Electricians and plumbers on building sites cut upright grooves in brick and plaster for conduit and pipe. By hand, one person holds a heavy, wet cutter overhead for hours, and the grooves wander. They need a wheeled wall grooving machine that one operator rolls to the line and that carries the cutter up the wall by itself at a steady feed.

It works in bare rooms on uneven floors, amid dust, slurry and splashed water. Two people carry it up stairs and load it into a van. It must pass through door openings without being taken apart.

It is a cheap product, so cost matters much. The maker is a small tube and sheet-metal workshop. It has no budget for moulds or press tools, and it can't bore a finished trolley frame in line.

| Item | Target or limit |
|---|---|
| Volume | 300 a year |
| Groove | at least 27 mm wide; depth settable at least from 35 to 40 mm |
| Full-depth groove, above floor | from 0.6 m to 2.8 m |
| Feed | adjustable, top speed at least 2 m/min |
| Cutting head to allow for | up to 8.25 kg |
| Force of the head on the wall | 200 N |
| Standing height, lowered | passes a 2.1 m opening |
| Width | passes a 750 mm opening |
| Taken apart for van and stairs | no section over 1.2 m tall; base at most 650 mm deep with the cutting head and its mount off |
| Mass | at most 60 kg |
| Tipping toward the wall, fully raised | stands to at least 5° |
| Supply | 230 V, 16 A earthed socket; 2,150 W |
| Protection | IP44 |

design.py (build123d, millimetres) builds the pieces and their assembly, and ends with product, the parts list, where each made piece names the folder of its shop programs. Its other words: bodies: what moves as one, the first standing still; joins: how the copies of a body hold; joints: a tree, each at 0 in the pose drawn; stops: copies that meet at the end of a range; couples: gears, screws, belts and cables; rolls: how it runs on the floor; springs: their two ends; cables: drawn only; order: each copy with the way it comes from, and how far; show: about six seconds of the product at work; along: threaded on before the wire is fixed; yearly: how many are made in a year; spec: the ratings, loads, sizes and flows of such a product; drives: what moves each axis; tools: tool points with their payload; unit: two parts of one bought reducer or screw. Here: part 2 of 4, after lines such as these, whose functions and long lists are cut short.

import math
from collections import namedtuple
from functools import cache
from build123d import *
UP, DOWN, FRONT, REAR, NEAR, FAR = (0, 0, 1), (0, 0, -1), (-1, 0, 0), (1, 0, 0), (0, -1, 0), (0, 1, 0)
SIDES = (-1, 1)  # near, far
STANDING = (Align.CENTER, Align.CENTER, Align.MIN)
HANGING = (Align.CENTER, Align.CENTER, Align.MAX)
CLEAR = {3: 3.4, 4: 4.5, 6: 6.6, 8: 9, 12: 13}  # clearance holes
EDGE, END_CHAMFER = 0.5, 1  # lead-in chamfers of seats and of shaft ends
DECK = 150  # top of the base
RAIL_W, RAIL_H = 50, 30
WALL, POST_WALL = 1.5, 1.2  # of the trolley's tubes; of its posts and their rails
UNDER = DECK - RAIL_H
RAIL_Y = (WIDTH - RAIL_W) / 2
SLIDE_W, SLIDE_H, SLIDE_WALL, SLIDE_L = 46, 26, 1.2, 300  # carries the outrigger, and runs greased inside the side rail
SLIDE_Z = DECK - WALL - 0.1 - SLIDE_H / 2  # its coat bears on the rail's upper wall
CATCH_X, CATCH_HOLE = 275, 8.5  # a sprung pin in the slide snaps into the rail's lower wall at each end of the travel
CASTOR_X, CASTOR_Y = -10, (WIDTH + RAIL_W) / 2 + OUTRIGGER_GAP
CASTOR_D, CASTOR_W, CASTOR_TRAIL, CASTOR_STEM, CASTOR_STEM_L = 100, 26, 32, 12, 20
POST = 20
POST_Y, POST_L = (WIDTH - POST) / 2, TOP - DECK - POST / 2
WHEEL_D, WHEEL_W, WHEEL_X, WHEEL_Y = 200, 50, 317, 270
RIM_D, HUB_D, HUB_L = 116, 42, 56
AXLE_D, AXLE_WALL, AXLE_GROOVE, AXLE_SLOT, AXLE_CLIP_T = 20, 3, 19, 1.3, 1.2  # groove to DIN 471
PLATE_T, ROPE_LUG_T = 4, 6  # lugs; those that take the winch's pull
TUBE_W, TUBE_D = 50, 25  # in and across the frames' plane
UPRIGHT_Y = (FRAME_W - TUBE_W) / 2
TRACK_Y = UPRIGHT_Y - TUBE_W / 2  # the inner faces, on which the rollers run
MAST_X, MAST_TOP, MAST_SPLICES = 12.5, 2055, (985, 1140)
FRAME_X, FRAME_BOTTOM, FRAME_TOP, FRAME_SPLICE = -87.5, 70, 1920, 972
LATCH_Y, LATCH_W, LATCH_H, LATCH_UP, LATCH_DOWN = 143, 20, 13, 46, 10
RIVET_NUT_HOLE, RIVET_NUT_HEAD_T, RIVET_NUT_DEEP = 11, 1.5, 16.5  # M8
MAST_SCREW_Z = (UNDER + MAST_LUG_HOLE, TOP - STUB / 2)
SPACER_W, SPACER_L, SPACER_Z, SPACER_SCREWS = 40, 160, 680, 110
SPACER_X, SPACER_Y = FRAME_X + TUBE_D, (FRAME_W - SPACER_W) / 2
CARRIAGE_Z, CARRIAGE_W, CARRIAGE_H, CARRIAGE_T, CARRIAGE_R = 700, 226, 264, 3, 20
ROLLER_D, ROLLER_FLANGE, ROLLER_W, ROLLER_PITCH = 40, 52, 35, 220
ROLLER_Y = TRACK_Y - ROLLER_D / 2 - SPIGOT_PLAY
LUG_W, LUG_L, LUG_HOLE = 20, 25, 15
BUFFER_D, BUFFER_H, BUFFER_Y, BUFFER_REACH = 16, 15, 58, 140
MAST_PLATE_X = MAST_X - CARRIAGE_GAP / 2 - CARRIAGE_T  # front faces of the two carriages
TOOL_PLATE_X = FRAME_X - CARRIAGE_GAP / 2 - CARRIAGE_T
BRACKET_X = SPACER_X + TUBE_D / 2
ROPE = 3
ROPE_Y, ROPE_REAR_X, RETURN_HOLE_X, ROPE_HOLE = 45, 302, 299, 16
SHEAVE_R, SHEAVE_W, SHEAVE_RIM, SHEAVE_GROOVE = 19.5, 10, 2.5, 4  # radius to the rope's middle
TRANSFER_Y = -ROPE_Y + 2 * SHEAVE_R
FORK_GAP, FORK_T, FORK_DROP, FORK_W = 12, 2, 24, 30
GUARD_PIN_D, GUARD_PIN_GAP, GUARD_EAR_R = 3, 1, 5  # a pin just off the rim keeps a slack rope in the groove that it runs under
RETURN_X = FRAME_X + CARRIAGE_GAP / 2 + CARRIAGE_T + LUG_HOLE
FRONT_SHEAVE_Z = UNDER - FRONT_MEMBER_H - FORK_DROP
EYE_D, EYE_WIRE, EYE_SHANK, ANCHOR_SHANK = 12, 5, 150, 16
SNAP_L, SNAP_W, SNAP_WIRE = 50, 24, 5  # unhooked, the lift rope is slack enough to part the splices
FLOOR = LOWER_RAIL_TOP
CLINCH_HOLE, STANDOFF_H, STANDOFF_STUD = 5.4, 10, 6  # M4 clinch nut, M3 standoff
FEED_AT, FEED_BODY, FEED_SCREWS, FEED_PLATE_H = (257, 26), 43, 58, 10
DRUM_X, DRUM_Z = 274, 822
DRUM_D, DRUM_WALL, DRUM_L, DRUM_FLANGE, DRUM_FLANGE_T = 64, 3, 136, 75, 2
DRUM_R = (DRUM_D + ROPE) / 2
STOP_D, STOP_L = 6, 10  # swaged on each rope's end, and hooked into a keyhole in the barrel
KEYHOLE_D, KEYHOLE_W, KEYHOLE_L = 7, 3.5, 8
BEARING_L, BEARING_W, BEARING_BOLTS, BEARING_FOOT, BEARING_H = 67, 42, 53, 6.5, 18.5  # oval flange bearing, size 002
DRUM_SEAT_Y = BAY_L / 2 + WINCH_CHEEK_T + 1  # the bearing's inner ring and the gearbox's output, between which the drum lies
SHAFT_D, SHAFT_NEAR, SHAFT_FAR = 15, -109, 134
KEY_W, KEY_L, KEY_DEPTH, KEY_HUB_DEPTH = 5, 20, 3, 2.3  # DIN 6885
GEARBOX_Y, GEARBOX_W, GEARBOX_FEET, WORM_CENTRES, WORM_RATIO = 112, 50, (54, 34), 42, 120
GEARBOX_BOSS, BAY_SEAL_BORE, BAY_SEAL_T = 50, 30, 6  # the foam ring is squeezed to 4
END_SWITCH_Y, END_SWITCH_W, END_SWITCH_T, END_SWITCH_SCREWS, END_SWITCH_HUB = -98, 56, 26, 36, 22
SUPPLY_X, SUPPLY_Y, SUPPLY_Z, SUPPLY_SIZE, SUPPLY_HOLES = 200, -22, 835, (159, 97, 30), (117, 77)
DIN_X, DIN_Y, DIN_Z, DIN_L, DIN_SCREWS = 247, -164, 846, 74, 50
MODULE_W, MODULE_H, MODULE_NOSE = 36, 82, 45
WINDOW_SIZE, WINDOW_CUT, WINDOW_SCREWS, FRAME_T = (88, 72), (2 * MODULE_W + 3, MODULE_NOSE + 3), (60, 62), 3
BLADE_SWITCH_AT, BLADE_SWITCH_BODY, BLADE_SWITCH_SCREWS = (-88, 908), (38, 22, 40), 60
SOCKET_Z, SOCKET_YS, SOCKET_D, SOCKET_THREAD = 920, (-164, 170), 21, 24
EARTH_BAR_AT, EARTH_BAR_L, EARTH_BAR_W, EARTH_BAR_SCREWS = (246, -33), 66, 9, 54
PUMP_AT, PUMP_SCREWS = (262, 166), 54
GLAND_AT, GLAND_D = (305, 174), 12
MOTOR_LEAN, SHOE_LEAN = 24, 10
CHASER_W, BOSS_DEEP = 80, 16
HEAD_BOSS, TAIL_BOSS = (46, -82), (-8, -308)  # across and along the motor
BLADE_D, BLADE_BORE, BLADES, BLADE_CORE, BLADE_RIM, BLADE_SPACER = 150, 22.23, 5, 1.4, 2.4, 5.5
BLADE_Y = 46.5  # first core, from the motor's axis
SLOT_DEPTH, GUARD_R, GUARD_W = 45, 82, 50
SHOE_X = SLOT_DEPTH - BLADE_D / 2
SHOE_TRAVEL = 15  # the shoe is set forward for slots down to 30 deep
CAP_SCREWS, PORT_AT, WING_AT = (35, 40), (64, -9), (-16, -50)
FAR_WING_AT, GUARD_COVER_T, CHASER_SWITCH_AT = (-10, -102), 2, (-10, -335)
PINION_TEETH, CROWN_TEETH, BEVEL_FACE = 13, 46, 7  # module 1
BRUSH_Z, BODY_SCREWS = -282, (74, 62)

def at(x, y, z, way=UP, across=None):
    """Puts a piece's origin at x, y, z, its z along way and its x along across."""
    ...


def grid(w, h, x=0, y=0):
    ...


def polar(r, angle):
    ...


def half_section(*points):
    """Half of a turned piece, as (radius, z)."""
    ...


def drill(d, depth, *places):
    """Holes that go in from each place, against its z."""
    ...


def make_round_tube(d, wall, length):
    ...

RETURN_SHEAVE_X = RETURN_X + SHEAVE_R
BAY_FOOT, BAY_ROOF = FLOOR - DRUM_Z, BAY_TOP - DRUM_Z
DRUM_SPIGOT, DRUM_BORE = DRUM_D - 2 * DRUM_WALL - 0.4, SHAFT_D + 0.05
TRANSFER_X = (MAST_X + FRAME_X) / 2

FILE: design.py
# ================================================================ standard parts
HEX = {3: (5.5, 2, 2.4, 4), 4: (7, 2.8, 3.2, 5), 6: (10, 4, 5.2, 7), 8: (13, 5.3, 6.8, 9.2), 12: (18, 7.5, 10.8, 14.4)}  # flats, head, nut, lock nut
ROUND_HEADS = {"button": {6: (10.5, 3.3), 8: (14, 4.4)}, "cap": {6: (10, 6), 8: (13, 8)}, "pan": {3: (5.6, 2.4), 4: (8, 3.1), 4.2: (8, 3.5)}}
BEARINGS = {"608": (8, 12.5, 22, 7), "6000": (10, 15.1, 26, 8), "6201": (12, 18.4, 32, 10), "6202": (15, 21.4, 35, 11), "6805": (25, 30, 37, 7)}


def hexagon(flats):
    with BuildSketch(mode=Mode.PRIVATE) as shape:
        RegularPolygon(flats / 2, 6, major_radius=False)
    return shape.sketch


@cache
def make_hex_bolt(d, length):
    flats, high = HEX[d][:2]
    with BuildPart() as bolt:
        extrude(hexagon(flats), high)
        Cylinder(d / 2, length, align=HANGING)
        chamfer(bolt.edges().group_by(Axis.Z)[0], 0.1 * d)
    return bolt.part


@cache
def make_screw(kind, d, length):
    across, high = ROUND_HEADS[kind][d]
    point = 0.8 * d if d == 4.2 else 0.1 * d  # tapping screws are pointed
    with BuildPart() as screw:
        Cylinder(across / 2, high, align=STANDING)
        fillet(screw.edges().group_by(Axis.Z)[-1], {"button": 0.8, "cap": 0.1, "pan": 0.55}[kind] * high)
        revolve(half_section((0, 0), (0, -length), (0.1 * d if d == 4.2 else 0.4 * d, -length), (d / 2, point - length), (d / 2, 0)), Axis.Z)
        with BuildSketch(Plane.XY.offset(high)):
            if kind == "pan":
                Rectangle(0.9 * d, 0.2 * d)
                Rectangle(0.2 * d, 0.9 * d)
            else:
                RegularPolygon((0.33 if kind == "button" else 0.4) * d, 6, major_radius=False)
        extrude(amount=-0.55 * high, mode=Mode.SUBTRACT)
    return screw.part


@cache
def make_nut(d, locking=False):
    flats, _, high, over_all = HEX[d]
    with BuildPart() as nut:
        extrude(hexagon(flats), high)
        if locking:
            with Locations((0, 0, high)):
                Cone(0.47 * flats, 0.4 * flats, over_all - high, align=STANDING)
        Hole(d / 2)
    return nut.part


def make_ring(bore, d, high):
    return make_round_tube(d, (d - bore) / 2, high)


WASHER_T = 1.6


def make_washer(d, across=2):
    return make_ring(d + 0.4, across * d, WASHER_T)


def make_sealed_bearing(size):
    """A bearing inside a bought unit, drawn as one ring."""
    bore, _, d, width = BEARINGS[size]
    return make_ring(bore + 0.06, d, width)


def make_inner_ring(size):
    bore, split_at, _, width = BEARINGS[size]
    return make_ring(bore, split_at, width)


def make_outer_ring(size):
    _, split_at, d, width = BEARINGS[size]
    with BuildPart() as ring:
        Cylinder(d / 2, width, align=STANDING)
        chamfer(ring.edges().filter_by(GeomType.CIRCLE), 0.3)
        Hole(split_at / 2 + 0.05)
        for z, way in ((0, DOWN), (width, UP)):  # the seals lie a little deeper than the rings
            drill(0.86 * d, 0.3, at(0, 0, z, way))
    return ring.part


def make_circlip(groove, t, band):  # DIN 471, sprung into its groove
    r = groove / 2
    with BuildPart() as clip:
        with BuildSketch():
            with Locations((0, 0.2 * band)):
                Circle(r + 0.8 * band)
            with Locations((-3.4, -r - 1), (3.4, -r - 1)):
                Circle(2)
                Circle(0.85, mode=Mode.SUBTRACT)
            Circle(r, mode=Mode.SUBTRACT)
            Rectangle(3.3, 2 * r, align=(Align.CENTER, Align.MAX), mode=Mode.SUBTRACT)
        extrude(amount=t)
    return clip.part


def make_key():
    with BuildPart() as key:
        with BuildSketch():
            SlotOverall(KEY_L, KEY_W)
        extrude(amount=KEY_W)
    return key.part


def make_rivet_nut():
    with BuildPart() as nut:
        Cylinder(8, RIVET_NUT_HEAD_T, align=STANDING)
        Cylinder(RIVET_NUT_HOLE / 2, RIVET_NUT_DEEP, align=HANGING)
        Hole(8 / 2)
        drill(9, 10, at(0, 0, RIVET_NUT_HEAD_T))
    return nut.part


def make_clinch_nut():
    with BuildPart() as nut:
        Cylinder(7.9 / 2, 2, align=STANDING)
        Cylinder(CLINCH_HOLE / 2, 0.9, align=HANGING)
        Hole(4 / 2)
    return nut.part


def make_standoff():
    with BuildPart() as standoff:
        extrude(hexagon(5.5), STANDOFF_H)
        Cylinder(3 / 2, STANDOFF_STUD, align=HANGING)
        drill(3, 7, at(0, 0, STANDOFF_H))
    return standoff.part


def make_buffer():
    with BuildPart() as buffer:
        Cylinder(BUFFER_D / 2, BUFFER_H, align=STANDING)
        fillet(buffer.edges().group_by(Axis.Z)[-1], 1)
        Cylinder(6 / 2, 12, align=HANGING)
    return buffer.part


PLUG_HEAD, PLUG_SHANK, PLUG_GRIP = 18, 14, 0.08  # the plug's ribs are drawn as a plain shank


def make_spacer_plug():
    with BuildPart() as plug:
        Box(TUBE_D, SPACER_W, PLUG_HEAD, align=HANGING)
        fillet(plug.edges().filter_by(Axis.Z), 2)
        with BuildSketch():
            RectangleRounded(TUBE_D - 2 * WALL + PLUG_GRIP, SPACER_W - 2 * WALL + PLUG_GRIP, 0.6)
        extrude(amount=PLUG_SHANK)
        with Locations((0, 0, 2 - PLUG_HEAD)):
            Box(TUBE_D - 7, SPACER_W - 7, PLUG_HEAD + PLUG_SHANK, align=STANDING, mode=Mode.SUBTRACT)
    return plug.part


BAIL_WIRE, BAIL_Z = 2, 5


def make_latch():
    """Drawn shut. Its back lies on z = 0, x runs up the tube from the splice."""
    low = BAIL_WIRE / 2 - LATCH_DOWN
    with BuildPart() as latch:
        with Locations((3, 0, 0)):  # base
            Box(34, 13, 1, align=(Align.MIN, Align.CENTER, Align.MIN))
        with Locations((6, 0, 0)):
            Box(9, 10, 9, align=(Align.MIN, Align.CENTER, Align.MIN))
        with BuildSketch(Plane.XZ):  # lever
            Polygon((5, 2), (20, 2), (38, 9), (LATCH_UP, LATCH_H - 1), (LATCH_UP, LATCH_H), (38, 11), (8, 11), (5, 8), align=None)
        extrude(amount=7, both=True)
        with BuildLine() as bail:
            y = (LATCH_W - BAIL_WIRE) / 2
            FilletPolyline((16, -y, BAIL_Z), (low, -y, BAIL_Z), (low, y, BAIL_Z), (16, y, BAIL_Z), radius=4)
        with BuildSketch(Plane((16, -y, BAIL_Z), z_dir=REAR)):
            Circle(BAIL_WIRE / 2)
        sweep(path=bail.line)
        with Locations(at(14, 0, BAIL_Z, FAR)):
            Cylinder(0.8, 2 * y)
    return latch.part


def make_latch_catch():
    face = BAIL_WIRE - LATCH_DOWN
    with BuildPart() as catch:
        with Locations((-16, 0, 0)):
            Box(15, 13, 1, align=(Align.MIN, Align.CENTER, Align.MIN))
        with BuildSketch(Plane.XZ):
            Polygon((face, 0), (face + 4, 0), (face + 1.5, 7.5), (face - 1.5, 7.5), (face - 1.5, 6.3), (face, 6.3), align=None)
        extrude(amount=4.5, both=True)
    return catch.part


EYE_DROP = 3 + EYE_WIRE + EYE_D / 2  # from the collar to the eye's middle


def make_eye_bolt(shank):
    with BuildPart() as bolt:
        Cylinder(6 / 2, shank, align=HANGING)
        Cylinder(6, 5, align=STANDING)
        with Locations(at(0, 0, EYE_DROP, FAR)):
            Torus((EYE_D + EYE_WIRE) / 2, EYE_WIRE / 2)
    return bolt.part


THIMBLE_R, THIMBLE_L = 5, 20


def make_thimble():
    """The rope's eye round its thimble; the origin is the middle of the round end."""
    r = THIMBLE_R + ROPE / 2 + 0.5
    with BuildPart() as thimble:
        with BuildSketch(Plane.YZ):
            Circle(r + ROPE / 2)
            Polygon(polar(r + ROPE / 2, 20), (2.5, THIMBLE_L), (-2.5, THIMBLE_L), polar(r + ROPE / 2, 160), align=None)
            Circle(THIMBLE_R, mode=Mode.SUBTRACT)
            Polygon(polar(THIMBLE_R, 20), (0, THIMBLE_L - 6), polar(THIMBLE_R, 160), align=None, mode=Mode.SUBTRACT)
        extrude(amount=2, both=True)
    return thimble.part


FERRULE_D, FERRULE_L = 7, 12


def make_ferrule():
    with BuildPart() as ferrule:
        Cylinder(FERRULE_D / 2, FERRULE_L, align=STANDING)
        chamfer(ferrule.edges().filter_by(GeomType.CIRCLE), EDGE)
        Hole(ROPE / 2)
    return ferrule.part


SNAP_R, GATE_L = (SNAP_W - SNAP_WIRE) / 2, SNAP_L - SNAP_W
SNAP_BEND_Z = SNAP_R - SNAP_WIRE / 2  # the middle of its lower bend
GATE_TONGUE = 2  # each end of the gate sits in the hook


def make_snap_hook():
    """It stands in the plane x = 0, open toward +y, and an eye bears in its lower end at the origin."""
    low, high = SNAP_BEND_Z, SNAP_BEND_Z + GATE_L
    with BuildPart() as hook:
        with BuildLine(Plane.YZ) as path:
            ThreePointArc((SNAP_R, low), (0, low - SNAP_R), (-SNAP_R, low))
            Line((-SNAP_R, low), (-SNAP_R, high))
            ThreePointArc((-SNAP_R, high), (0, high + SNAP_R), (SNAP_R, high))
        with BuildSketch(Plane.XY.offset(low)):
            with Locations((0, SNAP_R)):
                Circle(SNAP_WIRE / 2)
        sweep(path=path.line)
        drill(GATE_TONGUE, GATE_TONGUE, at(0, SNAP_R, low), at(0, SNAP_R, high, DOWN))
    return hook.part


def make_snap_hook_gate():  # drawn shut, with its locking sleeve
    with BuildPart() as gate:
        with Locations((0, SNAP_R, SNAP_BEND_Z + GATE_L / 2)):
            Cylinder(SNAP_WIRE / 2, GATE_L)
            Cylinder(GATE_TONGUE / 2, GATE_L + 2 * GATE_TONGUE)
            Cylinder(0.8 * SNAP_WIRE, 14)
    return gate.part


def make_guard_pin():  # ISO 8752, drawn as driven in
    long = FORK_GAP + 2 * FORK_T
    with BuildPart() as pin:
        Cylinder(GUARD_PIN_D / 2, long)
        chamfer(pin.edges().filter_by(GeomType.CIRCLE), 0.3)
        Hole(GUARD_PIN_D / 2 - 0.6)
        Box(0.4, GUARD_PIN_D, long, align=(Align.CENTER, Align.MAX, Align.CENTER), mode=Mode.SUBTRACT)
    return pin.part


def make_rope_coil(turns):
    """The turns of one rope on the drum, from its keyhole outward."""
    inside = math.sqrt((DRUM_D / 2 - DRUM_WALL) ** 2 - (KEYHOLE_L + STOP_D / 2) ** 2)
    with BuildPart() as coil:
        with BuildSketch(Plane.XZ):
            with Locations(*[(DRUM_R, (k + 0.5) * ROPE) for k in range(turns)]):
                Circle(ROPE / 2 - 0.1)
            with Locations((DRUM_D / 2, 0)):
                Rectangle(ROPE / 2 + 0.3, turns * ROPE, align=(Align.MIN, Align.MIN))
        revolve(axis=Axis.Z)
        with Locations(at(inside, -KEYHOLE_L, ROPE / 2, REAR)):  # the end goes through the barrel, to its stop
            Cylinder(ROPE / 2 - 0.3, DRUM_R - inside - 1, align=STANDING)
            Cylinder(STOP_D / 2, STOP_L, align=HANGING)
    return coil.part


BEARING_RING_D, GRUB_D, GRUB_L, GRUB_Z = 23, 4, 4, 15.5
GRUBS = [Rot(0, 0, a) * at(SHAFT_D / 2 + GRUB_L, 0, GRUB_Z, REAR) for a in (-60, 60)]


def make_flange_bearing():  # the housing with its insert, which swivels to follow the shaft
    with BuildPart() as housing:
        with BuildSketch() as flange:
            Polygon((BEARING_L / 2 + 7, 0), (0, BEARING_W / 2 + 2), (-BEARING_L / 2 - 7, 0), (0, -BEARING_W / 2 - 2), align=None)
            fillet(flange.vertices().filter_by_position(Axis.Y, -1, 1), 7)
            fillet(flange.vertices().filter_by_position(Axis.X, -1, 1), 14)
        extrude(amount=BEARING_FOOT)
        Cylinder(BEARING_W / 2 - 2, 13, align=STANDING)
        Hole(BEARING_RING_D / 2 + 0.05)
        drill(7, BEARING_FOOT, *[at(s * BEARING_BOLTS / 2, 0, BEARING_FOOT) for s in SIDES])
    return housing.part


def make_flange_bearing_ring():
    with BuildPart() as ring:
        with Locations((0, 0, BEARING_H)):
            Cylinder(BEARING_RING_D / 2, BEARING_H - 1, align=HANGING)
        Hole(SHAFT_D / 2 + 0.02)
        drill(GRUB_D, GRUB_L + 1, *GRUBS)
    return ring.part


def make_grub_screw():
    with BuildPart() as screw:
        Cylinder(GRUB_D / 2, GRUB_L, align=HANGING)
        chamfer(screw.edges().group_by(Axis.Z)[0], 0.7)
        extrude(hexagon(2), -2, mode=Mode.SUBTRACT)
    return screw.part


END_SWITCH_TAPS = [at(s * END_SWITCH_SCREWS / 2, BAY_FOOT, END_SWITCH_T / 2, NEAR) for s in SIDES]


def make_end_switch():
    """Its gears, two cams and their contacts are inside; z runs along the drum's shaft, away from it, and y up."""
    with BuildPart() as case:
        with BuildSketch() as side:
            Polygon((END_SWITCH_W / 2, BAY_FOOT), (END_SWITCH_W / 2, END_SWITCH_W / 2), (-END_SWITCH_W / 2, END_SWITCH_W / 2), (-END_SWITCH_W / 2, BAY_FOOT), align=None)
            fillet(side.vertices().group_by(Axis.Y)[-1], 6)
        extrude(amount=END_SWITCH_T)
        drill(END_SWITCH_HUB + 0.1, 14.1, at(0, 0, 0, DOWN))
        drill(8, 2, *[at(s * 12, END_SWITCH_W / 2, END_SWITCH_T / 2, FAR) for s in SIDES])  # the cams' setting screws
        drill(4, 10, *END_SWITCH_TAPS)
    return case.part


def make_end_switch_hub():  # floats in the case; its tongue lies in the shaft's open keyway
    deep = END_SWITCH_Y - SHAFT_NEAR + 0.1
    with BuildPart() as hub:
        Cylinder(END_SWITCH_HUB / 2, 14, align=STANDING)
        drill(SHAFT_D + 0.1, deep, at(0, 0, 0, DOWN))
        with Locations((SHAFT_D / 2 - KEY_DEPTH + 0.3, 0, 1)):
            Box(KEY_W, KEY_W - 0.1, deep, align=(Align.MIN, Align.CENTER, Align.MIN))
    return hub.part


# ================================================================ wheels
def make_tyre():
    with BuildPart() as tyre:
        with BuildSketch(Plane.XZ) as section:
            with Locations((RIM_D / 2 - 4, 0)):
                Rectangle((WHEEL_D - RIM_D) / 2 + 4, WHEEL_W, align=(Align.MIN, Align.CENTER))
            fillet(section.vertices().group_by(Axis.X)[-1], 19)
            chamfer(section.vertices().group_by(Axis.X)[0], 8)
            with Locations((WHEEL_D / 2, -4), (WHEEL_D / 2, 4), (WHEEL_D / 2 - 1.2, -12), (WHEEL_D / 2 - 1.2, 12)):  # grooves
                Rectangle(4, 1.5, mode=Mode.SUBTRACT)
        revolve(axis=Axis.Z)
    return tyre.part


def make_rim():
    bed, lip = RIM_D / 2 - 4, WHEEL_W / 2 - 8
    half = [(bed, 0), (bed, lip), (bed + 4, lip + 4), (bed + 3, lip + 5.5), (bed - 2, lip + 1), (bed - 6, 6), (bed - 12, 2),
            (HUB_D / 2 + 6, 2), (HUB_D / 2, 8), (HUB_D / 2, HUB_L / 2 - 1), (18.5, HUB_L / 2 - 1), (18.5, HUB_L / 2 - 9), (16, HUB_L / 2 - 9)]
    with BuildPart() as rim:
        revolve(half_section(*half[1:], *[(r, -z) for r, z in half[:0:-1]]), Axis.Z)
    return rim.part


def make_wheel_bearing():
    with BuildPart() as bearing:
        Cylinder(18.5, 9, align=HANGING)
        drill(32, 1, at(0, 0, 0))
        Cylinder(13, 2, align=HANGING)
        Hole(AXLE_D / 2 + 0.05)
    return bearing.part


CATCH_D, CATCH_H, CATCH_DOME = 8, 7, 3
CATCH_W, CATCH_T, CATCH_LEG, CATCH_TAIL, CATCH_BEND = 10, 0.6, 45, 6, 4
CATCH_PRESSED = 7.5  # degrees, at which the pin is flush with the slide


def make_catch_spring():
    """A V spring that is squeezed between the slide's walls. Its lower leg lies on z = 0, and the pin hangs from it."""
    high = SLIDE_H - 2 * SLIDE_WALL + 0.2
    with BuildPart() as spring:
        with BuildSketch(Plane.XZ):
            with BuildLine():
                Line((CATCH_TAIL, 0), (-CATCH_LEG, 0))
                bend = CenterArc((-CATCH_LEG, CATCH_BEND), CATCH_BEND, -90, -160)
                PolarLine(bend @ 1, high - (bend @ 1).Y, direction=bend % 1, length_mode=LengthMode.VERTICAL)
                offset(amount=CATCH_T, side=Side.RIGHT)
            make_face()
        extrude(amount=CATCH_W / 2, both=True)
    return spring.part


def make_catch_pin():
    with BuildPart() as pin:
        Cylinder(CATCH_D / 2, CATCH_H, align=HANGING)
        fillet(pin.edges().group_by(Axis.Z)[0], CATCH_DOME)
    return pin.part


CASTOR_DROP = UNDER - CASTOR_D / 2


def make_castor_head():
    with BuildPart() as head:
        Cylinder(CASTOR_STEM / 2, CASTOR_STEM_L, align=STANDING)
        Cylinder(23, 8, align=HANGING)
        fillet(head.edges().filter_by(GeomType.CIRCLE).group_by(Axis.Z)[1].sort_by(SortBy.RADIUS)[-1], 3)
        Cylinder(5, 13, align=HANGING)  # king pin
        with Locations((0, 0, -13)):
            Cylinder(12, 3, align=HANGING)
    return head.part


def make_castor_fork():
    inside = CASTOR_W + 6
    with BuildPart() as fork:
        with BuildSketch(Plane.XZ) as side:
            Polygon((-24, -8.1), (-24, -20), (CASTOR_TRAIL - 9, -CASTOR_DROP - 10), (CASTOR_TRAIL + 11, -CASTOR_DROP - 8), (CASTOR_TRAIL + 8, -8.1), align=None)
            fillet(side.vertices().sort_by(Axis.Y)[:2], 8)
        extrude(amount=inside / 2 + 2, both=True)
        with Locations((0, 0, -12.9)):
            Box(200, inside, 100, align=HANGING, mode=Mode.SUBTRACT)
        Hole(5.05)
        with Locations(at(CASTOR_TRAIL, 0, -CASTOR_DROP, FAR)):  # axle rivet
            Cylinder(4, inside + 4)
            with Locations((0, 0, -inside / 2 - 3.5), (0, 0, inside / 2 + 3.5)):
                Cylinder(6, 3)
    return fork.part


def make_castor_wheel():
    with BuildPart() as wheel:
        Cylinder(CASTOR_D / 2, CASTOR_W)
        fillet(wheel.edges().filter_by(GeomType.CIRCLE), 8)
        for s in SIDES:
            drill(CASTOR_D - 24, 4, at(0, 0, s * CASTOR_W / 2, (0, 0, s)))
        Cylinder(12, CASTOR_W + 5.4)
        Hole(4.05)
    return wheel.part


# ================================================================ gearmotor, about the drum's axis (y)
CAN_D, CAN_BOTTOM, CAN_TOP, WORM_D = 68, 36, 110, 12
WHEEL_R = WORM_CENTRES - WORM_D / 2  # worm wheel, module 0.6
WORM_AXIS = (-WORM_CENTRES, 0)


def make_gearbox_case():
    base = FLOOR - DRUM_Z
    with BuildPart() as case:
        with BuildSketch(Plane.XZ):
            Circle(40.5)
            with Locations((0, base)):
                Rectangle(GEARBOX_FEET[0] + 14, -base, align=(Align.CENTER, Align.MIN))
        extrude(amount=GEARBOX_W / 2, both=True)
        with Locations(at(0, 0, 0, NEAR)):  # seal boss
            Cylinder(GEARBOX_BOSS / 2, GEARBOX_Y - DRUM_SEAT_Y, align=STANDING)
        with Locations((*WORM_AXIS, -34)):
            Cylinder(15, CAN_BOTTOM + 34, align=STANDING)
        with Locations((*WORM_AXIS, CAN_BOTTOM)):
            Cylinder(CAN_D / 2, 5, align=HANGING)
        with Locations(at(0, 0, 0, FAR)):
            Cylinder(WHEEL_R + 1.5, 18, mode=Mode.SUBTRACT)  # gear room
            Cylinder(12.55, 2 * GEARBOX_W, mode=Mode.SUBTRACT)
            Cylinder(16, 26, mode=Mode.SUBTRACT)
            for s in SIDES:
                with Locations((0, 0, s * 16.5)):  # bearing seats
                    Cylinder(18.5, 7, mode=Mode.SUBTRACT)
        drill(CAN_D, 10, at(*WORM_AXIS, CAN_BOTTOM + 10))
        drill(WORM_D + 4, CAN_BOTTOM + 30, at(*WORM_AXIS, CAN_BOTTOM))
        drill(22, 7, at(*WORM_AXIS, CAN_BOTTOM), at(*WORM_AXIS, -22))
        drill(6, 12, *[at(x, y, base, DOWN) for x, y in grid(*GEARBOX_FEET)])
    return case.part


def make_gearbox_output():
    with BuildPart() as output:
        with Locations(at(0, 0, 0, FAR)):
            Cylinder(WHEEL_R - 0.8, 12)
            Cylinder(12.5, GEARBOX_W)
            Cylinder(12.5, GEARBOX_Y - DRUM_SEAT_Y, align=HANGING)
            Cylinder(14.5, 25.9)  # shoulders for its bearings
            Cylinder(DRUM_BORE / 2, 2 * GEARBOX_W, mode=Mode.SUBTRACT)
        Box(KEY_W, 2 * GEARBOX_W, SHAFT_D / 2 + KEY_HUB_DEPTH, align=STANDING, mode=Mode.SUBTRACT)
    return output.part


def make_motor_can():
    with BuildPart() as can:
        Cylinder(CAN_D / 2, CAN_TOP - CAN_BOTTOM, align=STANDING)
        fillet(can.edges().group_by(Axis.Z)[-1], 4)
        drill(CAN_D - 5, CAN_TOP - CAN_BOTTOM - 8, at(0, 0, 0, DOWN))
        with BuildSketch(Plane.XY.offset(8)):  # two magnets
            Circle(CAN_D / 2 - 2)
            Circle(25.5, mode=Mode.SUBTRACT)
            Rectangle(22, CAN_D, mode=Mode.SUBTRACT)
        extrude(amount=40)
        for s in SIDES:  # brushes
            with Locations((s * 10.1, 0, 60)):
                Box(24, 8, 6, align=(Align.MIN if s > 0 else Align.MAX, Align.CENTER, Align.CENTER))
        Hole(4.05)
    return can.part


def make_winch_rotor():
    with BuildPart() as rotor:
        with Locations((0, 0, -29)):
            Cylinder(4, CAN_TOP + 29 + 12, align=STANDING)
        Cylinder(WORM_D / 2 - 0.7, 30)  # worm
        with Locations(*[(0, 0, k * math.pi * 0.6) for k in range(-7, 8)]):
            Cylinder(WORM_D / 2 + 0.6, 0.8)
        for z, r, high in ((4, 19, 48), (10, 25, 36), (54, 10, 11)):  # winding, core, commutator
            with Locations((0, 0, CAN_BOTTOM + z)):
                Cylinder(r, high, align=STANDING)
        with Locations((0, 0, CAN_TOP + 3)):  # brake disc
            Cylinder(22, 3, align=STANDING)
    return rotor.part


def make_winch_brake():
    with BuildPart() as brake:
        Cylinder(28, 19, align=STANDING)
        chamfer(brake.edges().group_by(Axis.Z)[-1], 2)
        drill(46, 6.1, at(0, 0, 0, DOWN))
        drill(10, 14, at(0, 0, 0, DOWN))
    return brake.part

# ================================================================ electrics and water
def make_supply():
    long, wide, high = SUPPLY_SIZE
    with BuildPart() as supply:
        Box(long, wide, high, align=STANDING)
        with Locations((long / 2, 0, 16)):  # the terminals' step
            Box(34, wide - 4, high, align=STANDING, mode=Mode.SUBTRACT)
        with Locations((long / 2 - 8, 0, 16)):
            with GridLocations(0, 9.5, 1, 7):
                Cylinder(3, 2, align=STANDING)
        with Locations((-10, 0, high)):  # vents
            with GridLocations(12, 0, 10, 1):
                Box(4, 76, 2, mode=Mode.SUBTRACT)
        drill(3, 4, *[at(x, y, 0, DOWN) for x, y in grid(*SUPPLY_HOLES)])
    return supply.part


DIN_W, DIN_H = 35, 7.5  # top-hat rail to EN 60715


def make_din_rail():
    with BuildPart() as rail:
        Box(DIN_L, DIN_W - 8, DIN_H, align=STANDING)
        with Locations((0, 0, DIN_H)):
            Box(DIN_L, DIN_W, 1, align=HANGING)
        with Locations((0, 0, 1)):
            Box(DIN_L, DIN_W - 10, DIN_H, align=STANDING, mode=Mode.SUBTRACT)
        drill(CLEAR[4], 1, *[at(s * DIN_SCREWS / 2, 0, 1) for s in SIDES])
    return rail.part


def make_din_module(toggle):
    with BuildPart() as module:
        with Locations((0, 0, -4)):
            Box(MODULE_W, MODULE_H, 48, align=STANDING)
            Box(MODULE_W, MODULE_NOSE, 67, align=STANDING)
        Box(MODULE_W, DIN_W, 1, align=HANGING, mode=Mode.SUBTRACT)  # the clip that grips the rail
        Box(MODULE_W, DIN_W - 4, 4, align=HANGING, mode=Mode.SUBTRACT)
        drill(6, 5, *[at(x, y, 44) for x, y in grid(MODULE_W / 2, MODULE_H - 18)])  # terminal screws
        with Locations((0, 0, 63)):
            Box(*((30, 8, 8) if toggle else (8, 5, 1)), align=STANDING)
    return module.part


def make_breaker_window():  # its flap is drawn shut, and its gasket as part of it
    with BuildPart() as window:
        with BuildSketch():
            RectangleRounded(*WINDOW_SIZE, 4)
        extrude(amount=FRAME_T)
        with BuildSketch():
            RectangleRounded(WINDOW_CUT[0] + 4, WINDOW_CUT[1] + 4, 3)
        extrude(amount=10)
        with BuildSketch():
            RectangleRounded(*WINDOW_CUT, 1)
        extrude(amount=8, mode=Mode.SUBTRACT)
        drill(CLEAR[4], FRAME_T, *[at(x, y, FRAME_T) for x, y in grid(*WINDOW_SCREWS)])
    return window.part


def make_blade_switch():  # its two buttons lie under one clear boot, and are drawn as part of it
    long, wide, deep = BLADE_SWITCH_BODY
    with BuildPart() as switch:
        with BuildSketch():
            RectangleRounded(BLADE_SWITCH_SCREWS + 12, 40, 4)
        extrude(amount=FRAME_T)
        with BuildSketch():
            with GridLocations(22, 0, 2, 1):
                RectangleRounded(20, 26, 3)
        extrude(amount=13)
        fillet(switch.faces().group_by(Axis.Z)[-1].edges(), 2)
        Box(long, wide, deep, align=HANGING)
        with Locations(*[(s * (long / 2 - 3), 0, z) for s in SIDES for z in (-33, -23)]):  # terminals
            Box(6, 6, 6, mode=Mode.SUBTRACT)
        drill(CLEAR[4], FRAME_T, *[at(s * BLADE_SWITCH_SCREWS / 2, 0, FRAME_T) for s in SIDES])
    return switch.part


SOCKET_DEEP, SOCKET_NOSE, SOCKET_TAB, PLUG_CORD_Z = 14, 15, 6, 30
SOCKET_PINS = [polar(5, a) for a in (210, 330, 90)]  # live, neutral, earth


def make_round_connector(inlet):
    with BuildPart() as connector:
        Cylinder(SOCKET_THREAD / 2 + 2, FRAME_T, align=STANDING)
        Cylinder(SOCKET_THREAD / 2, SOCKET_NOSE, align=STANDING)
        Cylinder(SOCKET_D / 2, SOCKET_DEEP, align=HANGING)
        if inlet:
            drill(SOCKET_THREAD - 6, 11, at(0, 0, SOCKET_NOSE))
        for x, y in SOCKET_PINS:
            with Locations((x, y, -SOCKET_DEEP)):
                Cylinder(2, SOCKET_TAB, align=HANGING)
            with Locations((x, y, 4)):
                Cylinder(1.5, 9 if inlet else 11, align=STANDING, mode=Mode.ADD if inlet else Mode.SUBTRACT)
    return connector.part


def make_chaser_plug():  # the coupling ring is drawn as part of it
    with BuildPart() as plug:
        with Locations((0, 0, FRAME_T + 1)):
            Cylinder(SOCKET_THREAD / 2 + 3, SOCKET_NOSE, align=STANDING)
            Cylinder(SOCKET_THREAD / 2, PLUG_CORD_Z + 8, align=STANDING)
        fillet(plug.edges().group_by(Axis.Z)[-1], 5)
        drill(SOCKET_THREAD, SOCKET_NOSE, at(0, 0, 0, DOWN))
        with Locations(at(0, 0, PLUG_CORD_Z, REAR)):
            Cone(9, 6, 38, align=STANDING)
    return plug.part


EARTH_WAYS = [7 * (k - 2.5) for k in range(6)]


def make_earth_bar():
    with BuildPart() as bar:
        Box(EARTH_BAR_W, EARTH_BAR_L, EARTH_BAR_W, align=STANDING)
        drill(4, EARTH_BAR_W, *[at(EARTH_BAR_W / 2, y, 4, REAR) for y in EARTH_WAYS])
        with Locations(*[(0, y, EARTH_BAR_W) for y in EARTH_WAYS]):  # a screw for each wire
            Cylinder(2.7, 3, align=STANDING)
        drill(CLEAR[4], EARTH_BAR_W, *[at(0, s * EARTH_BAR_SCREWS / 2, EARTH_BAR_W) for s in SIDES])
    return bar.part


def make_feed_switch():
    with BuildPart() as switch:
        Box(56, 72, FEED_PLATE_H, align=STANDING)
        fillet(switch.edges().filter_by(Axis.Z), 3)
        chamfer(switch.edges().group_by(Axis.Z)[-1], 1)
        Box(FEED_BODY, FEED_BODY, 57, align=HANGING)
        with Locations(*[(0, 0, -25 - 9 * k) for k in range(4)]):  # four stages of terminals
            with GridLocations(FEED_BODY, 20, 2, 2):
                Box(6, 8, 6, mode=Mode.SUBTRACT)
        drill(6.1, 22, at(0, 0, FEED_PLATE_H))
        for d, deep in ((CLEAR[4], FEED_PLATE_H), (9, FEED_PLATE_H - 3)):
            drill(d, deep, *[at(0, s * FEED_SCREWS / 2, FEED_PLATE_H) for s in SIDES])
    return switch.part


def make_feed_knob():
    with BuildPart() as knob:
        with BuildSketch():
            Circle(16)
        extrude(amount=7)
        with BuildSketch():
            RectangleRounded(26, 16, 5)
        extrude(amount=29)
        fillet(knob.edges().group_by(Axis.Z)[-1], 4)
        Cylinder(3, 21, align=HANGING)
    return knob.part


def make_panel_body(control):
    """A button's or potentiometer's body, through a round hole in the lid."""
    with BuildPart() as body:
        Cylinder(control.collar / 2, control.collar_h, align=STANDING)
        Cylinder(control.barrel / 2, control.deep, align=HANGING)
        drill(control.barrel / 2 + 0.1, 9, at(0, 0, control.collar_h))
        with Locations(*[(s * control.barrel / 4, 0, -control.deep) for s in SIDES]):
            Box(0.6, 2.8, 5, align=HANGING)
    return body.part


def make_panel_head(control):
    with BuildPart() as head:
        with Locations((0, 0, control.gap)):
            Cylinder(control.head / 2, control.head_h, align=STANDING)
            fillet(head.edges().group_by(Axis.Z)[-1], control.head_h / 4)
            Cylinder(control.barrel / 4, 9, align=HANGING)
    return head.part


def make_panel_nut(barrel):
    with BuildPart() as nut:
        extrude(hexagon(barrel + 3), 3)
        Hole(barrel / 2)
    return nut.part


TERMINAL_T, LOCK_WASHER_T, CLIP_FOOT, CLIP_REACH, CLIP_R = 0.8, 0.5, 2, 13, 6


def make_ring_terminal():
    with BuildPart() as terminal:
        with BuildSketch():
            Circle(4.25)
            Rectangle(10, 4, align=(Align.MIN, Align.CENTER))
            Circle(2.15, mode=Mode.SUBTRACT)
        extrude(amount=TERMINAL_T)
        with Locations(at(8, 0, 2.45, REAR)):
            Cylinder(2.45, 10, align=STANDING)
    return terminal.part


def make_lock_washer():  # DIN 6797 A; its teeth bite through to the metal
    with BuildPart() as washer:
        Cylinder(4, LOCK_WASHER_T, align=STANDING)
        Hole(2.15)
        with PolarLocations(4, 8):
            Box(1.6, 1.2, 4 * LOCK_WASHER_T, mode=Mode.SUBTRACT)
    return washer.part


def make_p_clip():
    with BuildPart() as clip:
        with Locations((3, 0, 0)):
            Box(16, 10, CLIP_FOOT, align=STANDING)
        with Locations(at(CLIP_REACH, 0, CLIP_R, FAR)):
            Cylinder(CLIP_R, 10)
            Cylinder(CLIP_R - 1.8, 10, mode=Mode.SUBTRACT)
        Hole(CLEAR[4] / 2)
    return clip.part


def make_gland():
    with BuildPart() as gland:
        extrude(hexagon(15), 3.5)
        revolve(half_section((0, -8), (GLAND_D / 2, -8), (GLAND_D / 2, 5.5), (8.4, 5.5), (8.4, 16), (6, 22), (0, 22)), Axis.Z)
        Hole(3)
    return gland.part


def make_gland_nut():
    with BuildPart() as nut:
        extrude(hexagon(18), 6)
        Hole(GLAND_D / 2)
    return nut.part


PUMP_H, PUMP_OUTLET_Z, VALVE_BALL_Z = 68, -30, 22


def make_pump():
    with BuildPart() as pump:
        Box(36, 40, PUMP_H, align=HANGING)
        fillet(pump.edges().filter_by(Axis.Z), 4)
        Box(PUMP_SCREWS + 12, 20, 3, align=HANGING)
        drill(CLEAR[4], 3, *[at(s * PUMP_SCREWS / 2, 0, 0) for s in SIDES])
        with Locations((-12, 0, -PUMP_H)):  # suction spigot
            Cylinder(4, 14, align=HANGING)
        drill(5, 40, at(-12, 0, -PUMP_H - 14, DOWN))
        drill(13, 10, at(0, -20, PUMP_OUTLET_Z, NEAR))  # G1/4 outlet
    return pump.part


def make_valve_body():
    """Along z from its seat on the pump; the handle's stem points along x."""
    with BuildPart() as valve:
        Cylinder(13 / 2, 8, align=HANGING)
        extrude(hexagon(17), 34)
        Cylinder(3.5, 50, align=STANDING)
        Hole(2.5)
        drill(5.1, 10, at(10, 0, VALVE_BALL_Z, REAR))
        with Locations((0, 0, VALVE_BALL_Z)):
            Sphere(5.55, mode=Mode.SUBTRACT)
    return valve.part


def make_valve_handle():
    with BuildPart() as handle:
        with Locations(at(0, 0, VALVE_BALL_Z, REAR)):
            Sphere(5.5)
            Cylinder(2.5, 12, align=STANDING)
        with BuildSketch(Plane.YZ.offset(11)):
            with Locations((0, VALVE_BALL_Z)):
                Circle(9)
                SlotOverall(34, 9, rotation=90)
        extrude(amount=12)
        drill(5, 40, at(0, 0, 40))
    return handle.part


# ================================================================ wall chaser: z up the motor, y along the spindle
HALF = CHASER_W / 2
SHOE_BACK = SHOE_X + 2.5
CRANK = MOTOR_LEAN - SHOE_LEAN  # the head is set off against the motor


def side_plane(y):
    """The head's side view at y: x away from the shoe, y up along it; z points to the near side."""
    return Plane((0, y, 0), x_dir=Vector(REAR).rotate(Axis.Y, CRANK), z_dir=NEAR)


def on_side(u, v, y, far=False):
    return side_plane(y).location * Pos(u, v) * Rot(180 * far, 0, 0)


def body_section(z, front, back, half, r):
    with BuildSketch(Plane.XY.offset(z), mode=Mode.PRIVATE) as section:
        with Locations(((front + back) / 2, 0)):
            RectangleRounded(back - front, 2 * half, r)
    return section.sketch


COLLAR_ROWS = [(-100, -43, 54, HALF - 1, 8), (-132, -44, 48, HALF - 1, 8)]
BODY_ROWS = [(-160, -44, 47, HALF, 22), (-215, -45, 47, HALF, 22), (-270, -45, 46, HALF, 22), (-318, -45, 43, HALF, 22)]
TAIL_ROWS = [(-318, -45, 43, 39, 22), (-345, -48, 33, 38, 25), (-372, -48, 21, 35, 27), (-391, -43, 10, 28, 23), (-402, -32, -2, 15, 13)]
BODY_SCREW_AT = grid(*BODY_SCREWS, 2, 0)
CAP_SCREW_AT = grid(*CAP_SCREWS)
PLUG_AT, GUARD_SCREW_AT, NIPPLE_AT = (75, 20), (-12, 73), (40, -45)
GUARD_LUGS = [(SHOE_BACK + 5, -80), polar(GUARD_R + 1, 30)]
GUARD_FAR, SHOE_Y, SHOE_T = HALF + GUARD_W, HALF + 2, 2


def make_chaser_gear_case():
    with BuildPart() as case:
        with BuildSketch(side_plane(HALF)) as web:  # the web that carries guard, port and grip
            Polygon((SHOE_BACK, 26), (SHOE_BACK, -62), (86, -62), (92, 26), align=None)
            fillet(web.vertices(), 4)
        extrude(amount=18)
        with BuildSketch(side_plane(HALF)):  # gear barrel
            RectangleRounded(-2 * SHOE_BACK, 55, 9)
        extrude(amount=HALF + 34)
        loft([body_section(-20, -18, 20, 32, 8), body_section(-68, -24, 24, 34, 10)])  # neck
        with BuildSketch(Plane.XZ.offset(-HALF)):  # air chamber
            Polygon((20, -68), (60, -68), (60, -50), (20, -40), align=None)
        extrude(amount=HALF + 8)
        loft([body_section(-68, -42, 60, HALF, 6), body_section(-100, -43, 57, HALF, 6)])
        loft([body_section(*row) for row in COLLAR_ROWS])
        for place, d, y in ((PORT_AT, 37, -14), (PLUG_AT, 17, -4), ((PLUG_AT[0] - 11, PLUG_AT[1] - 2), 13, 0), (WING_AT, 14, -SHOE_Y), (FAR_WING_AT, 14, SHOE_Y)):
            with BuildSketch(side_plane(30)):
                with Locations(place):
                    Circle(d / 2)
            extrude(amount=30 - y)
        drill(30, 60, on_side(*PORT_AT, -14))  # dust port
        drill(4, 8, on_side(*PLUG_AT, -4), *[on_side(u, v, -34) for u, v in CAP_SCREW_AT], *[on_side(u, v, 36, True) for u, v in CAP_SCREW_AT])
        drill(6, 14, on_side(*WING_AT, -SHOE_Y), on_side(*FAR_WING_AT, SHOE_Y, True))
        drill(50, 60, at(0, HALF, 0, FAR))  # gear room
        drill(28, 20, at(0, -34, 0, NEAR))
        with BuildSketch(side_plane(HALF)):
            RectangleRounded(48, 52, 6)
        extrude(amount=4, mode=Mode.SUBTRACT)
        for d, top in ((18, -20), (32, -38), (58, -72), (72, -104)):  # pinion, bearing, air and fan rooms
            drill(d, 132 + top, at(0, 0, top))
        with Locations((36, 10, -64)):
            Box(34, 24, 24, mode=Mode.SUBTRACT)
        with BuildSketch(Plane.XZ.offset(8)):  # air outlets
            with Locations(*[(x, -57) for x in (29, 37, 45, 53)]):
                SlotOverall(16, 3.5, rotation=100)
        extrude(amount=-12, mode=Mode.SUBTRACT)
        with Locations(*[(6, s * HALF, -129) for s in SIDES]):
            Box(64, 40, 6, mode=Mode.SUBTRACT)
        drill(8, BOSS_DEEP, *[at(HEAD_BOSS[0], s * HALF, HEAD_BOSS[1], (0, s, 0)) for s in SIDES])
        drill(4, 20, *[at(x, y, -132, DOWN) for x, y in BODY_SCREW_AT])
    return case.part


def make_chaser_cap():
    with BuildPart() as cap:
        with BuildSketch(side_plane(-34)):
            RectangleRounded(48, 52, 7)
        extrude(amount=6)
        fillet(cap.faces().sort_by(Axis.Y)[0].edges(), 1.5)
        with Locations(at(0, -34, 0, FAR)):
            Cylinder(14, 9, align=STANDING)
        drill(22, 7, at(0, -25, 0, FAR))
        drill(14, 9, at(0, -25, 0, FAR))
        for d, deep in ((CLEAR[4], 6), (8.6, 3)):
            drill(d, deep, *[on_side(u, v, -HALF) for u, v in CAP_SCREW_AT])
    return cap.part


def make_chaser_spindle_plate():
    with BuildPart() as plate:
        with BuildSketch(side_plane(HALF)):
            RectangleRounded(48, 52, 6)
        extrude(amount=4)
        with Locations(at(0, 36, 0, FAR)):
            Cylinder(25, 16, align=HANGING)
        for d, deep in ((35, 11), (24, 16), (16, 20)):  # bearing, felt seal, spindle
            drill(d, deep, at(0, 20, 0, NEAR))
        drill(CLEAR[4], 20, *[on_side(u, v, HALF, True) for u, v in CAP_SCREW_AT])
    return plate.part


def guard_outline(y):
    with BuildSketch(side_plane(y), mode=Mode.PRIVATE) as outline:
        Circle(GUARD_R)
        with Locations((SHOE_BACK + 2, 80)):  # lip
            Rectangle(4, 8)
        with Locations(*GUARD_LUGS):
            Rectangle(10, 10)
        split(bisect_by=Plane.YZ.offset(SHOE_BACK))
    return outline.sketch


def make_chaser_guard():
    """Open on the far side, where the blades come off."""
    with BuildPart() as guard:
        extrude(guard_outline(HALF), GUARD_COVER_T - GUARD_W)
        with BuildSketch(side_plane(HALF)):
            with Locations(GUARD_SCREW_AT):
                Circle(7)
            with Locations(Location((24, 71), -18)):
                Rectangle(16, 11)
        extrude(amount=2)
        with BuildSketch(side_plane(HALF + 2)):
            Circle(GUARD_R - 4)
        extrude(amount=-GUARD_W, mode=Mode.SUBTRACT)
        with BuildSketch(side_plane(HALF)):
            Circle(21)
            with Locations(PORT_AT):
                Circle(13)
            with Locations((0, 32)):  # sight slot
                SlotOverall(15, 4)
        extrude(amount=-2, mode=Mode.SUBTRACT)
        drill(CLEAR[4], 2, *[on_side(u, v, HALF) for u, v in CAP_SCREW_AT])
        drill(4, 4, on_side(*GUARD_SCREW_AT, HALF - 2))
        drill(4, 14, *[on_side(u, v, GUARD_FAR, True) for u, v in GUARD_LUGS])
    return guard.part


def make_chaser_guard_cover():  # two screws free it for a change of blades
    with BuildPart() as cover:
        extrude(guard_outline(GUARD_FAR), GUARD_COVER_T)
        drill(CLEAR[4], GUARD_COVER_T, *[on_side(u, v, GUARD_FAR, True) for u, v in GUARD_LUGS])
        with Locations(on_side(*NIPPLE_AT, GUARD_FAR, True)):  # water nipple
            Cylinder(3.5, 14, align=STANDING)
        drill(4, 16, on_side(*NIPPLE_AT, GUARD_FAR + 14, True))
    return cover.part


def make_chaser_shoe():
    """Drawn right back, for the deepest slot. It slides forward on the two wing screws, which clamp it."""
    slot = SHOE_TRAVEL + 6
    with BuildPart() as shoe:
        with BuildSketch(side_plane(-SHOE_Y)) as flange:
            Polygon((SHOE_X, 20), (SHOE_X, -135), (-15, -120), (-1, -86), (-3, -42), (-23, -36), (-23, 10), align=None)
            fillet(flange.vertices().group_by(Axis.X)[-1], 20)
            with Locations((WING_AT[0] + SHOE_TRAVEL / 2, WING_AT[1])):
                SlotOverall(slot + 8, 15)
                SlotOverall(slot, 6.2, mode=Mode.SUBTRACT)
            with Locations(Location((-8, -80), 92)):
                SlotOverall(36, 7, mode=Mode.SUBTRACT)
        extrude(amount=SHOE_T)
        with BuildSketch(side_plane(SHOE_Y)):  # far ear
            with Locations((SHOE_X, FAR_WING_AT[1])):
                Rectangle(FAR_WING_AT[0] + slot + 1 - SHOE_X, 20, align=(Align.MIN, Align.CENTER))
            with Locations((FAR_WING_AT[0] + SHOE_TRAVEL / 2, FAR_WING_AT[1])):
                SlotOverall(slot, 6.2, mode=Mode.SUBTRACT)
        extrude(amount=-SHOE_T)
        for top, bottom, y in ((20, -135, HALF - 2), (-72, -135, GUARD_FAR)):  # sole
            with BuildSketch(side_plane(-SHOE_Y - SHOE_T)):
                Polygon((SHOE_X, top), (SHOE_X, bottom), (SHOE_BACK, bottom), (SHOE_BACK, top), align=None)
            extrude(amount=-SHOE_Y - SHOE_T - y)
        with Locations(on_side(SHOE_X, -79, 58) * Rot(0, -90, 0)):  # wear stud
            Cylinder(4, 1, align=STANDING)
    return shoe.part


def make_chaser_wing_screw():
    with BuildPart() as screw:
        Cylinder(3, 14, align=HANGING)
        Cone(7, 5, 8, align=STANDING)
        with BuildSketch(Plane.XZ) as wings:
            Polygon((-5, 1), (5, 1), (14, 8), (12, 15), (0, 7), (-12, 15), (-14, 8), align=None)
            fillet(wings.vertices().filter_by_position(Axis.Y, 7.5, 16), 2.5)
        extrude(amount=1.5, both=True)
    return screw.part


GRIP_ROWS = [(0, 17, 9), (10, 21, 12), (28, 26, 15), (50, 25, 15), (68, 20, 12), (78, 14, 8), (82, 7, 4)]  # along, half width, half thickness


def make_chaser_grip():
    root = on_side(91, 15, 30) * Rot(0, 0, 31) * Rot(0, 90, 0)
    with BuildPart() as grip:
        for along, wide, thick in GRIP_ROWS:
            with BuildSketch(Plane(root).offset(along)):
                Ellipse(thick, wide)
        loft()
        with BuildSketch(side_plane(60)):  # it sits on the corner of the gear case
            Polygon((0, 26), (0, -62), (86, -62), (92, 26), align=None)
            with Locations(GUARD_LUGS[1]):
                Rectangle(11, 11)
            Circle(GUARD_R + 0.5)
        extrude(amount=60, mode=Mode.SUBTRACT)
    return grip.part


def make_chaser_body():
    with BuildPart() as body:
        loft([body_section(-132, -44, 48, HALF, 8), body_section(-160, -44, 47, HALF, 10)])
        loft([body_section(*row) for row in BODY_ROWS])
        drill(10, 150, *[at(x, y, -160) for x, y in BODY_SCREW_AT])  # flutes for the screws
        drill(CLEAR[4], 28, *[at(x, y, -132) for x, y in BODY_SCREW_AT])
        for d, deep in ((72, 128), (50, 168), (22, 176), (14, 186)):  # field, commutator, bearing
            drill(d, deep, at(0, 0, -132))
        drill(10, 20, *[at(s * 19, 0, -299) for s in SIDES])  # air ways
        for s in SIDES:
            with Locations((1, s * HALF, -214)):  # rating panel
                Box(42, 1.2, 92, mode=Mode.SUBTRACT)
            with Locations((2, s * HALF, BRUSH_Z)):  # brush cover and holder
                Box(38, 4, 30, mode=Mode.SUBTRACT)
            with Locations((0, s * HALF, BRUSH_Z)):
                Box(10, 40, 17, mode=Mode.SUBTRACT)
        drill(6, BOSS_DEEP, *[at(TAIL_BOSS[0], s * HALF, TAIL_BOSS[1], (0, s, 0)) for s in SIDES])
    return body.part


CORD_EXIT = at(-44, 12, -376, tuple(Vector(FRONT).rotate(Axis.Y, MOTOR_LEAN - 8)), FAR)
CHASER_SWITCH = at(CHASER_SWITCH_AT[0], HALF, CHASER_SWITCH_AT[1], FAR)


def make_chaser_tail():
    with BuildPart() as tail:
        loft([body_section(*row) for row in TAIL_ROWS])
        loft([body_section(z + (1 if k == 0 else 2.5 * (k == 4)), front + 3, back - 3, half - 3, r - 3)
              for k, (z, front, back, half, r) in enumerate(TAIL_ROWS)], mode=Mode.SUBTRACT)
        with Locations(*[(x, 36, -359) for x in (-24, -17, -10, -3, 4)]):  # air inlets
            Box(3, 20, 20, mode=Mode.SUBTRACT)
        with Locations(CHASER_SWITCH):  # seat of the switch
            Box(26, 20, 3, align=HANGING)
            Box(19, 13, 12, mode=Mode.SUBTRACT)
        with Locations(CORD_EXIT * Pos(0, 0, -3)):  # cord grip
            Cylinder(7, 12, align=STANDING)
        drill(8.2, 20, CORD_EXIT * Pos(0, 0, 9))
    return tail.part


def make_chaser_switch():  # a rocker under a sealing boot, drawn as one
    with BuildPart() as switch:
        Box(23, 17, 5, align=STANDING)
        fillet(switch.edges().group_by(Axis.Z)[-1], 2)
        Box(19, 13, 14, align=HANGING)
    return switch.part


def make_chaser_soft_start():
    with BuildPart() as module:
        Box(22, 44, 20, align=HANGING)
        fillet(module.edges().filter_by(Axis.Z), 2)
        with Locations((0, -10, -20), (0, 10, -20)):
            Box(6, 1, 6, align=HANGING)
    return module.part


def make_chaser_brush_cover():
    with BuildPart() as cover:
        Box(38, 30, 2, align=STANDING)
        chamfer(cover.edges().group_by(Axis.Z)[-1], 0.6)
    return cover.part


def make_chaser_brush_holder():
    with BuildPart() as holder:
        Box(10, 17, 22, align=HANGING)
        with Locations((0, 0, -1)):
            Box(6.6, 13.6, 22, align=HANGING, mode=Mode.SUBTRACT)
    return holder.part


def make_chaser_brush():  # carbon 6.5 x 13.5 x 16 on its spring
    with BuildPart() as brush:
        Box(6.5, 13.5, 16, align=STANDING)
        Cylinder(1, 23, align=STANDING)
        with Locations(*[(0, 0, 16.8 + 1.4 * k) for k in range(5)]):
            Cylinder(2.8, 0.6, align=STANDING)
    return brush.part


def make_chaser_field():
    with BuildPart() as field:
        with BuildSketch():
            Circle(36)
            Circle(22.5, mode=Mode.SUBTRACT)
            with Locations((0, -22), (0, 22)):  # winding windows
                RectangleRounded(26, 14, 4, mode=Mode.SUBTRACT)
        extrude(amount=35, both=True)
        with BuildSketch():  # two coils
            Circle(32)
            Circle(24, mode=Mode.SUBTRACT)
            Rectangle(22, 70, mode=Mode.SUBTRACT)
        extrude(amount=49, both=True)
    return field.part


def bevel_teeth(count, mate, widths):
    """Straight bevel teeth of module 1 about z, with the cones' apex at the origin; widths: (height over the pitch cone, thickness)."""
    cone = math.degrees(math.atan2(count, mate))
    reach = math.hypot(count, mate) / 2
    with BuildPart(mode=Mode.PRIVATE) as tooth:
        for f in (1, 1 - BEVEL_FACE / reach):
            with BuildSketch(Plane(Rot(0, cone, 0)).offset(f * reach)):
                Polygon(*[(f * h, -f * w / 2) for h, w in widths], *[(f * h, f * w / 2) for h, w in widths[::-1]], align=None)
        loft(ruled=True)
    return [Rot(0, 0, 360 * k / count) * tooth.part for k in range(count)]


def make_chaser_armature():
    steps = [(6, 48), (8, 51), (6, 154), (17, 168), (22, 238), (17, 254), (6, 270), (14, 294), (5.5, 301), (4, 309)]  # radius, to
    with BuildPart() as armature:
        revolve(half_section((0, -16.6), (3.9, -16.6), (5.45, -23.3), (5.45, -25), (0, -25)), Axis.Z)  # pinion
        add([Rot(0, 0, 90) * Rot(180, 0, 0) * tooth for tooth in bevel_teeth(PINION_TEETH, CROWN_TEETH, [(-1.5, 1.1), (-0.3, 1.3), (0.3, 1.1), (0.9, 0.5)])])
        start = 24
        for r, end in steps:
            with Locations((0, 0, -start)):
                Cylinder(r, end - start, align=HANGING)
            start = end
    return armature.part


def make_chaser_fan():
    with BuildPart() as fan:
        Cylinder(34, 2, align=HANGING)
        Cylinder(10, 18, align=HANGING)
        with PolarLocations(23, 14):
            Box(20, 1.5, 16, align=HANGING)
        Hole(6)
    return fan.part


STACK_END = BLADE_Y + BLADES * BLADE_CORE + (BLADES - 1) * BLADE_SPACER


def make_chaser_spindle():  # about z, which lies along y in the tool
    steps = [(4, -25), (5.5, -8), (6, 19.5), (7.5, 43), (20, BLADE_Y), (BLADE_BORE / 2 - 0.02, STACK_END - 0.5), (7, STACK_END + 6.5)]  # radius, to; M14 at the end
    with BuildPart() as spindle:
        start = -32
        for r, end in steps:
            with Locations((0, 0, start)):
                Cylinder(r, end - start, align=STANDING)
            start = end
    return spindle.part


def make_chaser_crown_wheel():
    with BuildPart() as wheel:
        revolve(half_section((6, 7), (15.7, 7), (15.9, 5.6), (22.7, 7.9), (22.7, 13), (11, 13), (11, 19.5), (6, 19.5)), Axis.Z)
        add([Rot(0, 0, 180 / CROWN_TEETH) * tooth for tooth in bevel_teeth(CROWN_TEETH, PINION_TEETH, [(-1.6, 2.4), (0.85, 0.65)])])
    return wheel.part


BLADE_CORE_R = 58


def make_blade_core():
    return make_ring(BLADE_BORE, 2 * BLADE_CORE_R, BLADE_CORE)


def make_blade_rim():  # the sintered diamond segments, drawn as one slotted ring
    with BuildPart() as rim:
        with BuildSketch(Plane.XY.offset(BLADE_CORE / 2)):
            Circle(BLADE_D / 2)
            Circle(BLADE_CORE_R, mode=Mode.SUBTRACT)
            with PolarLocations(BLADE_D / 2, 10, start_angle=20):  # slots between the segments
                SlotOverall(2 * (BLADE_D / 2 - BLADE_CORE_R - 1.5), 2.5, mode=Mode.SUBTRACT)
        extrude(amount=BLADE_RIM / 2, both=True)
    return rim.part


def make_blade_nut():
    with BuildPart() as nut:
        Cylinder(20, 6, align=STANDING)
        chamfer(nut.edges().group_by(Axis.Z)[-1], 2)
        Hole(7)
        drill(4, 4, at(-14, 0, 6), at(14, 0, 6))
    return nut.part


# ================================================================ where each copy stands
def plate_at(x, y, z, t):
    """A plate across y, its middle at y, seen from the near side."""
    return at(x, y + t / 2, z, NEAR)


def along_y(s):
    return 0, s, 0


def both_ends(places, reach, outward=True):
    """At each end of each place's z axis, facing out or in."""
    return [p * Rot(180 * (s < 0), 0, 0) * Pos(0, 0, reach) * Rot(180 * (not outward), 0, 0) for p in places for s in SIDES]


def moved(places, z, flip=False):
    return [p * Pos(0, 0, z) * Rot(180 * flip, 0, 0) for p in places]


BASE_Z, AXLE_Z = DECK - RAIL_H / 2, WHEEL_D / 2
WHEELS = [at(WHEEL_X, s * WHEEL_Y, AXLE_Z, FAR) for s in SIDES]
CASTORS = [at(CASTOR_X, s * CASTOR_Y, UNDER) for s in SIDES]
CATCHES = [at(CATCH_X, s * RAIL_Y, SLIDE_Z - SLIDE_H / 2 + SLIDE_WALL) for s in SIDES]
GRIP_Y = POST - POST_Y
SPLICES = [(x, s, z) for x, zs in ((MAST_X, MAST_SPLICES), (FRAME_X, [FRAME_SPLICE])) for z in zs for s in SIDES]
LATCHES = [at(x + k * TUBE_D / 2, s * LATCH_Y, z, (k, 0, 0), UP) for x, s, z in SPLICES for k in SIDES]
MAST_NUTS = [at(MAST_X + TUBE_D / 2, s * UPRIGHT_Y, z, REAR) for s in SIDES for z in MAST_SCREW_Z]
FRAME_SCREWS = [at(BRACKET_X + CARRIAGE_T, s * SPACER_Y, SPACER_Z + k * SPACER_SCREWS / 2, REAR) for s in SIDES for k in SIDES]
ROLLERS = [at(x, s * ROLLER_Y, CARRIAGE_Z + k * ROLLER_PITCH / 2, REAR) for x in (MAST_X, FRAME_X) for s in SIDES for k in SIDES]

# each sheave's y axis points to the edges on which its cheeks are welded
REAR_SHEAVE_X, REAR_SHEAVE_Z = ROPE_REAR_X - SHEAVE_R, UNDER - FORK_DROP
MAST_SHEAVE_Z, FRAME_SHEAVE_Z = MAST_TOP - TUBE_W - FORK_DROP, FRAME_TOP - TUBE_W - FORK_DROP
SHEAVES = [at(REAR_SHEAVE_X, -ROPE_Y, REAR_SHEAVE_Z, NEAR), at(REAR_SHEAVE_X, ROPE_Y, REAR_SHEAVE_Z, NEAR),
           at(MAST_X + SHEAVE_R, -ROPE_Y, FRONT_SHEAVE_Z, NEAR), at(RETURN_SHEAVE_X, ROPE_Y, FRONT_SHEAVE_Z, NEAR),
           at(MAST_X, TRANSFER_Y - SHEAVE_R, MAST_SHEAVE_Z, FRONT, NEAR), at(FRAME_X, TRANSFER_Y + SHEAVE_R, FRAME_SHEAVE_Z, FRONT, NEAR),
           at(TRANSFER_X, TRANSFER_Y, CARRIAGE_Z, FAR, UP)]
FORK_OUTSIDE = FORK_GAP / 2 + FORK_T


def fork(sheaves):
    return [p * Pos(0, 0, z) for p in sheaves for z in (-FORK_OUTSIDE, FORK_GAP / 2)]


MAST_PLATE_BACK, TOOL_PLATE_BACK, TOOL_CHEEK_BACK = MAST_PLATE_X + CARRIAGE_T, TOOL_PLATE_X + CARRIAGE_T, RETURN_X - LUG_HOLE
BUFFER_SEAT = BUFFER_REACH - BUFFER_H
MAST_STOP_Z = CARRIAGE_Z - (ROLLER_PITCH + ROLLER_D) / 2 - BUFFER_H  # the lower rollers come down on these buffers
BUFFER_LUGS = [at(MAST_X, s * TRACK_Y, MAST_STOP_Z - PLATE_T, UP, along_y(-s)) for s in SIDES]
BUFFER_LUGS += [at(MAST_PLATE_BACK, BUFFER_Y, CARRIAGE_Z + BUFFER_SEAT - PLATE_T)]
BUFFER_LUGS += [at(TOOL_PLATE_BACK, s * BUFFER_Y, CARRIAGE_Z + k * (BUFFER_SEAT - PLATE_T), (0, 0, k)) for k in SIDES for s in SIDES]
BUFFER_HOLES = [p * Pos(LUG_HOLE, 0, 0) for p in BUFFER_LUGS]
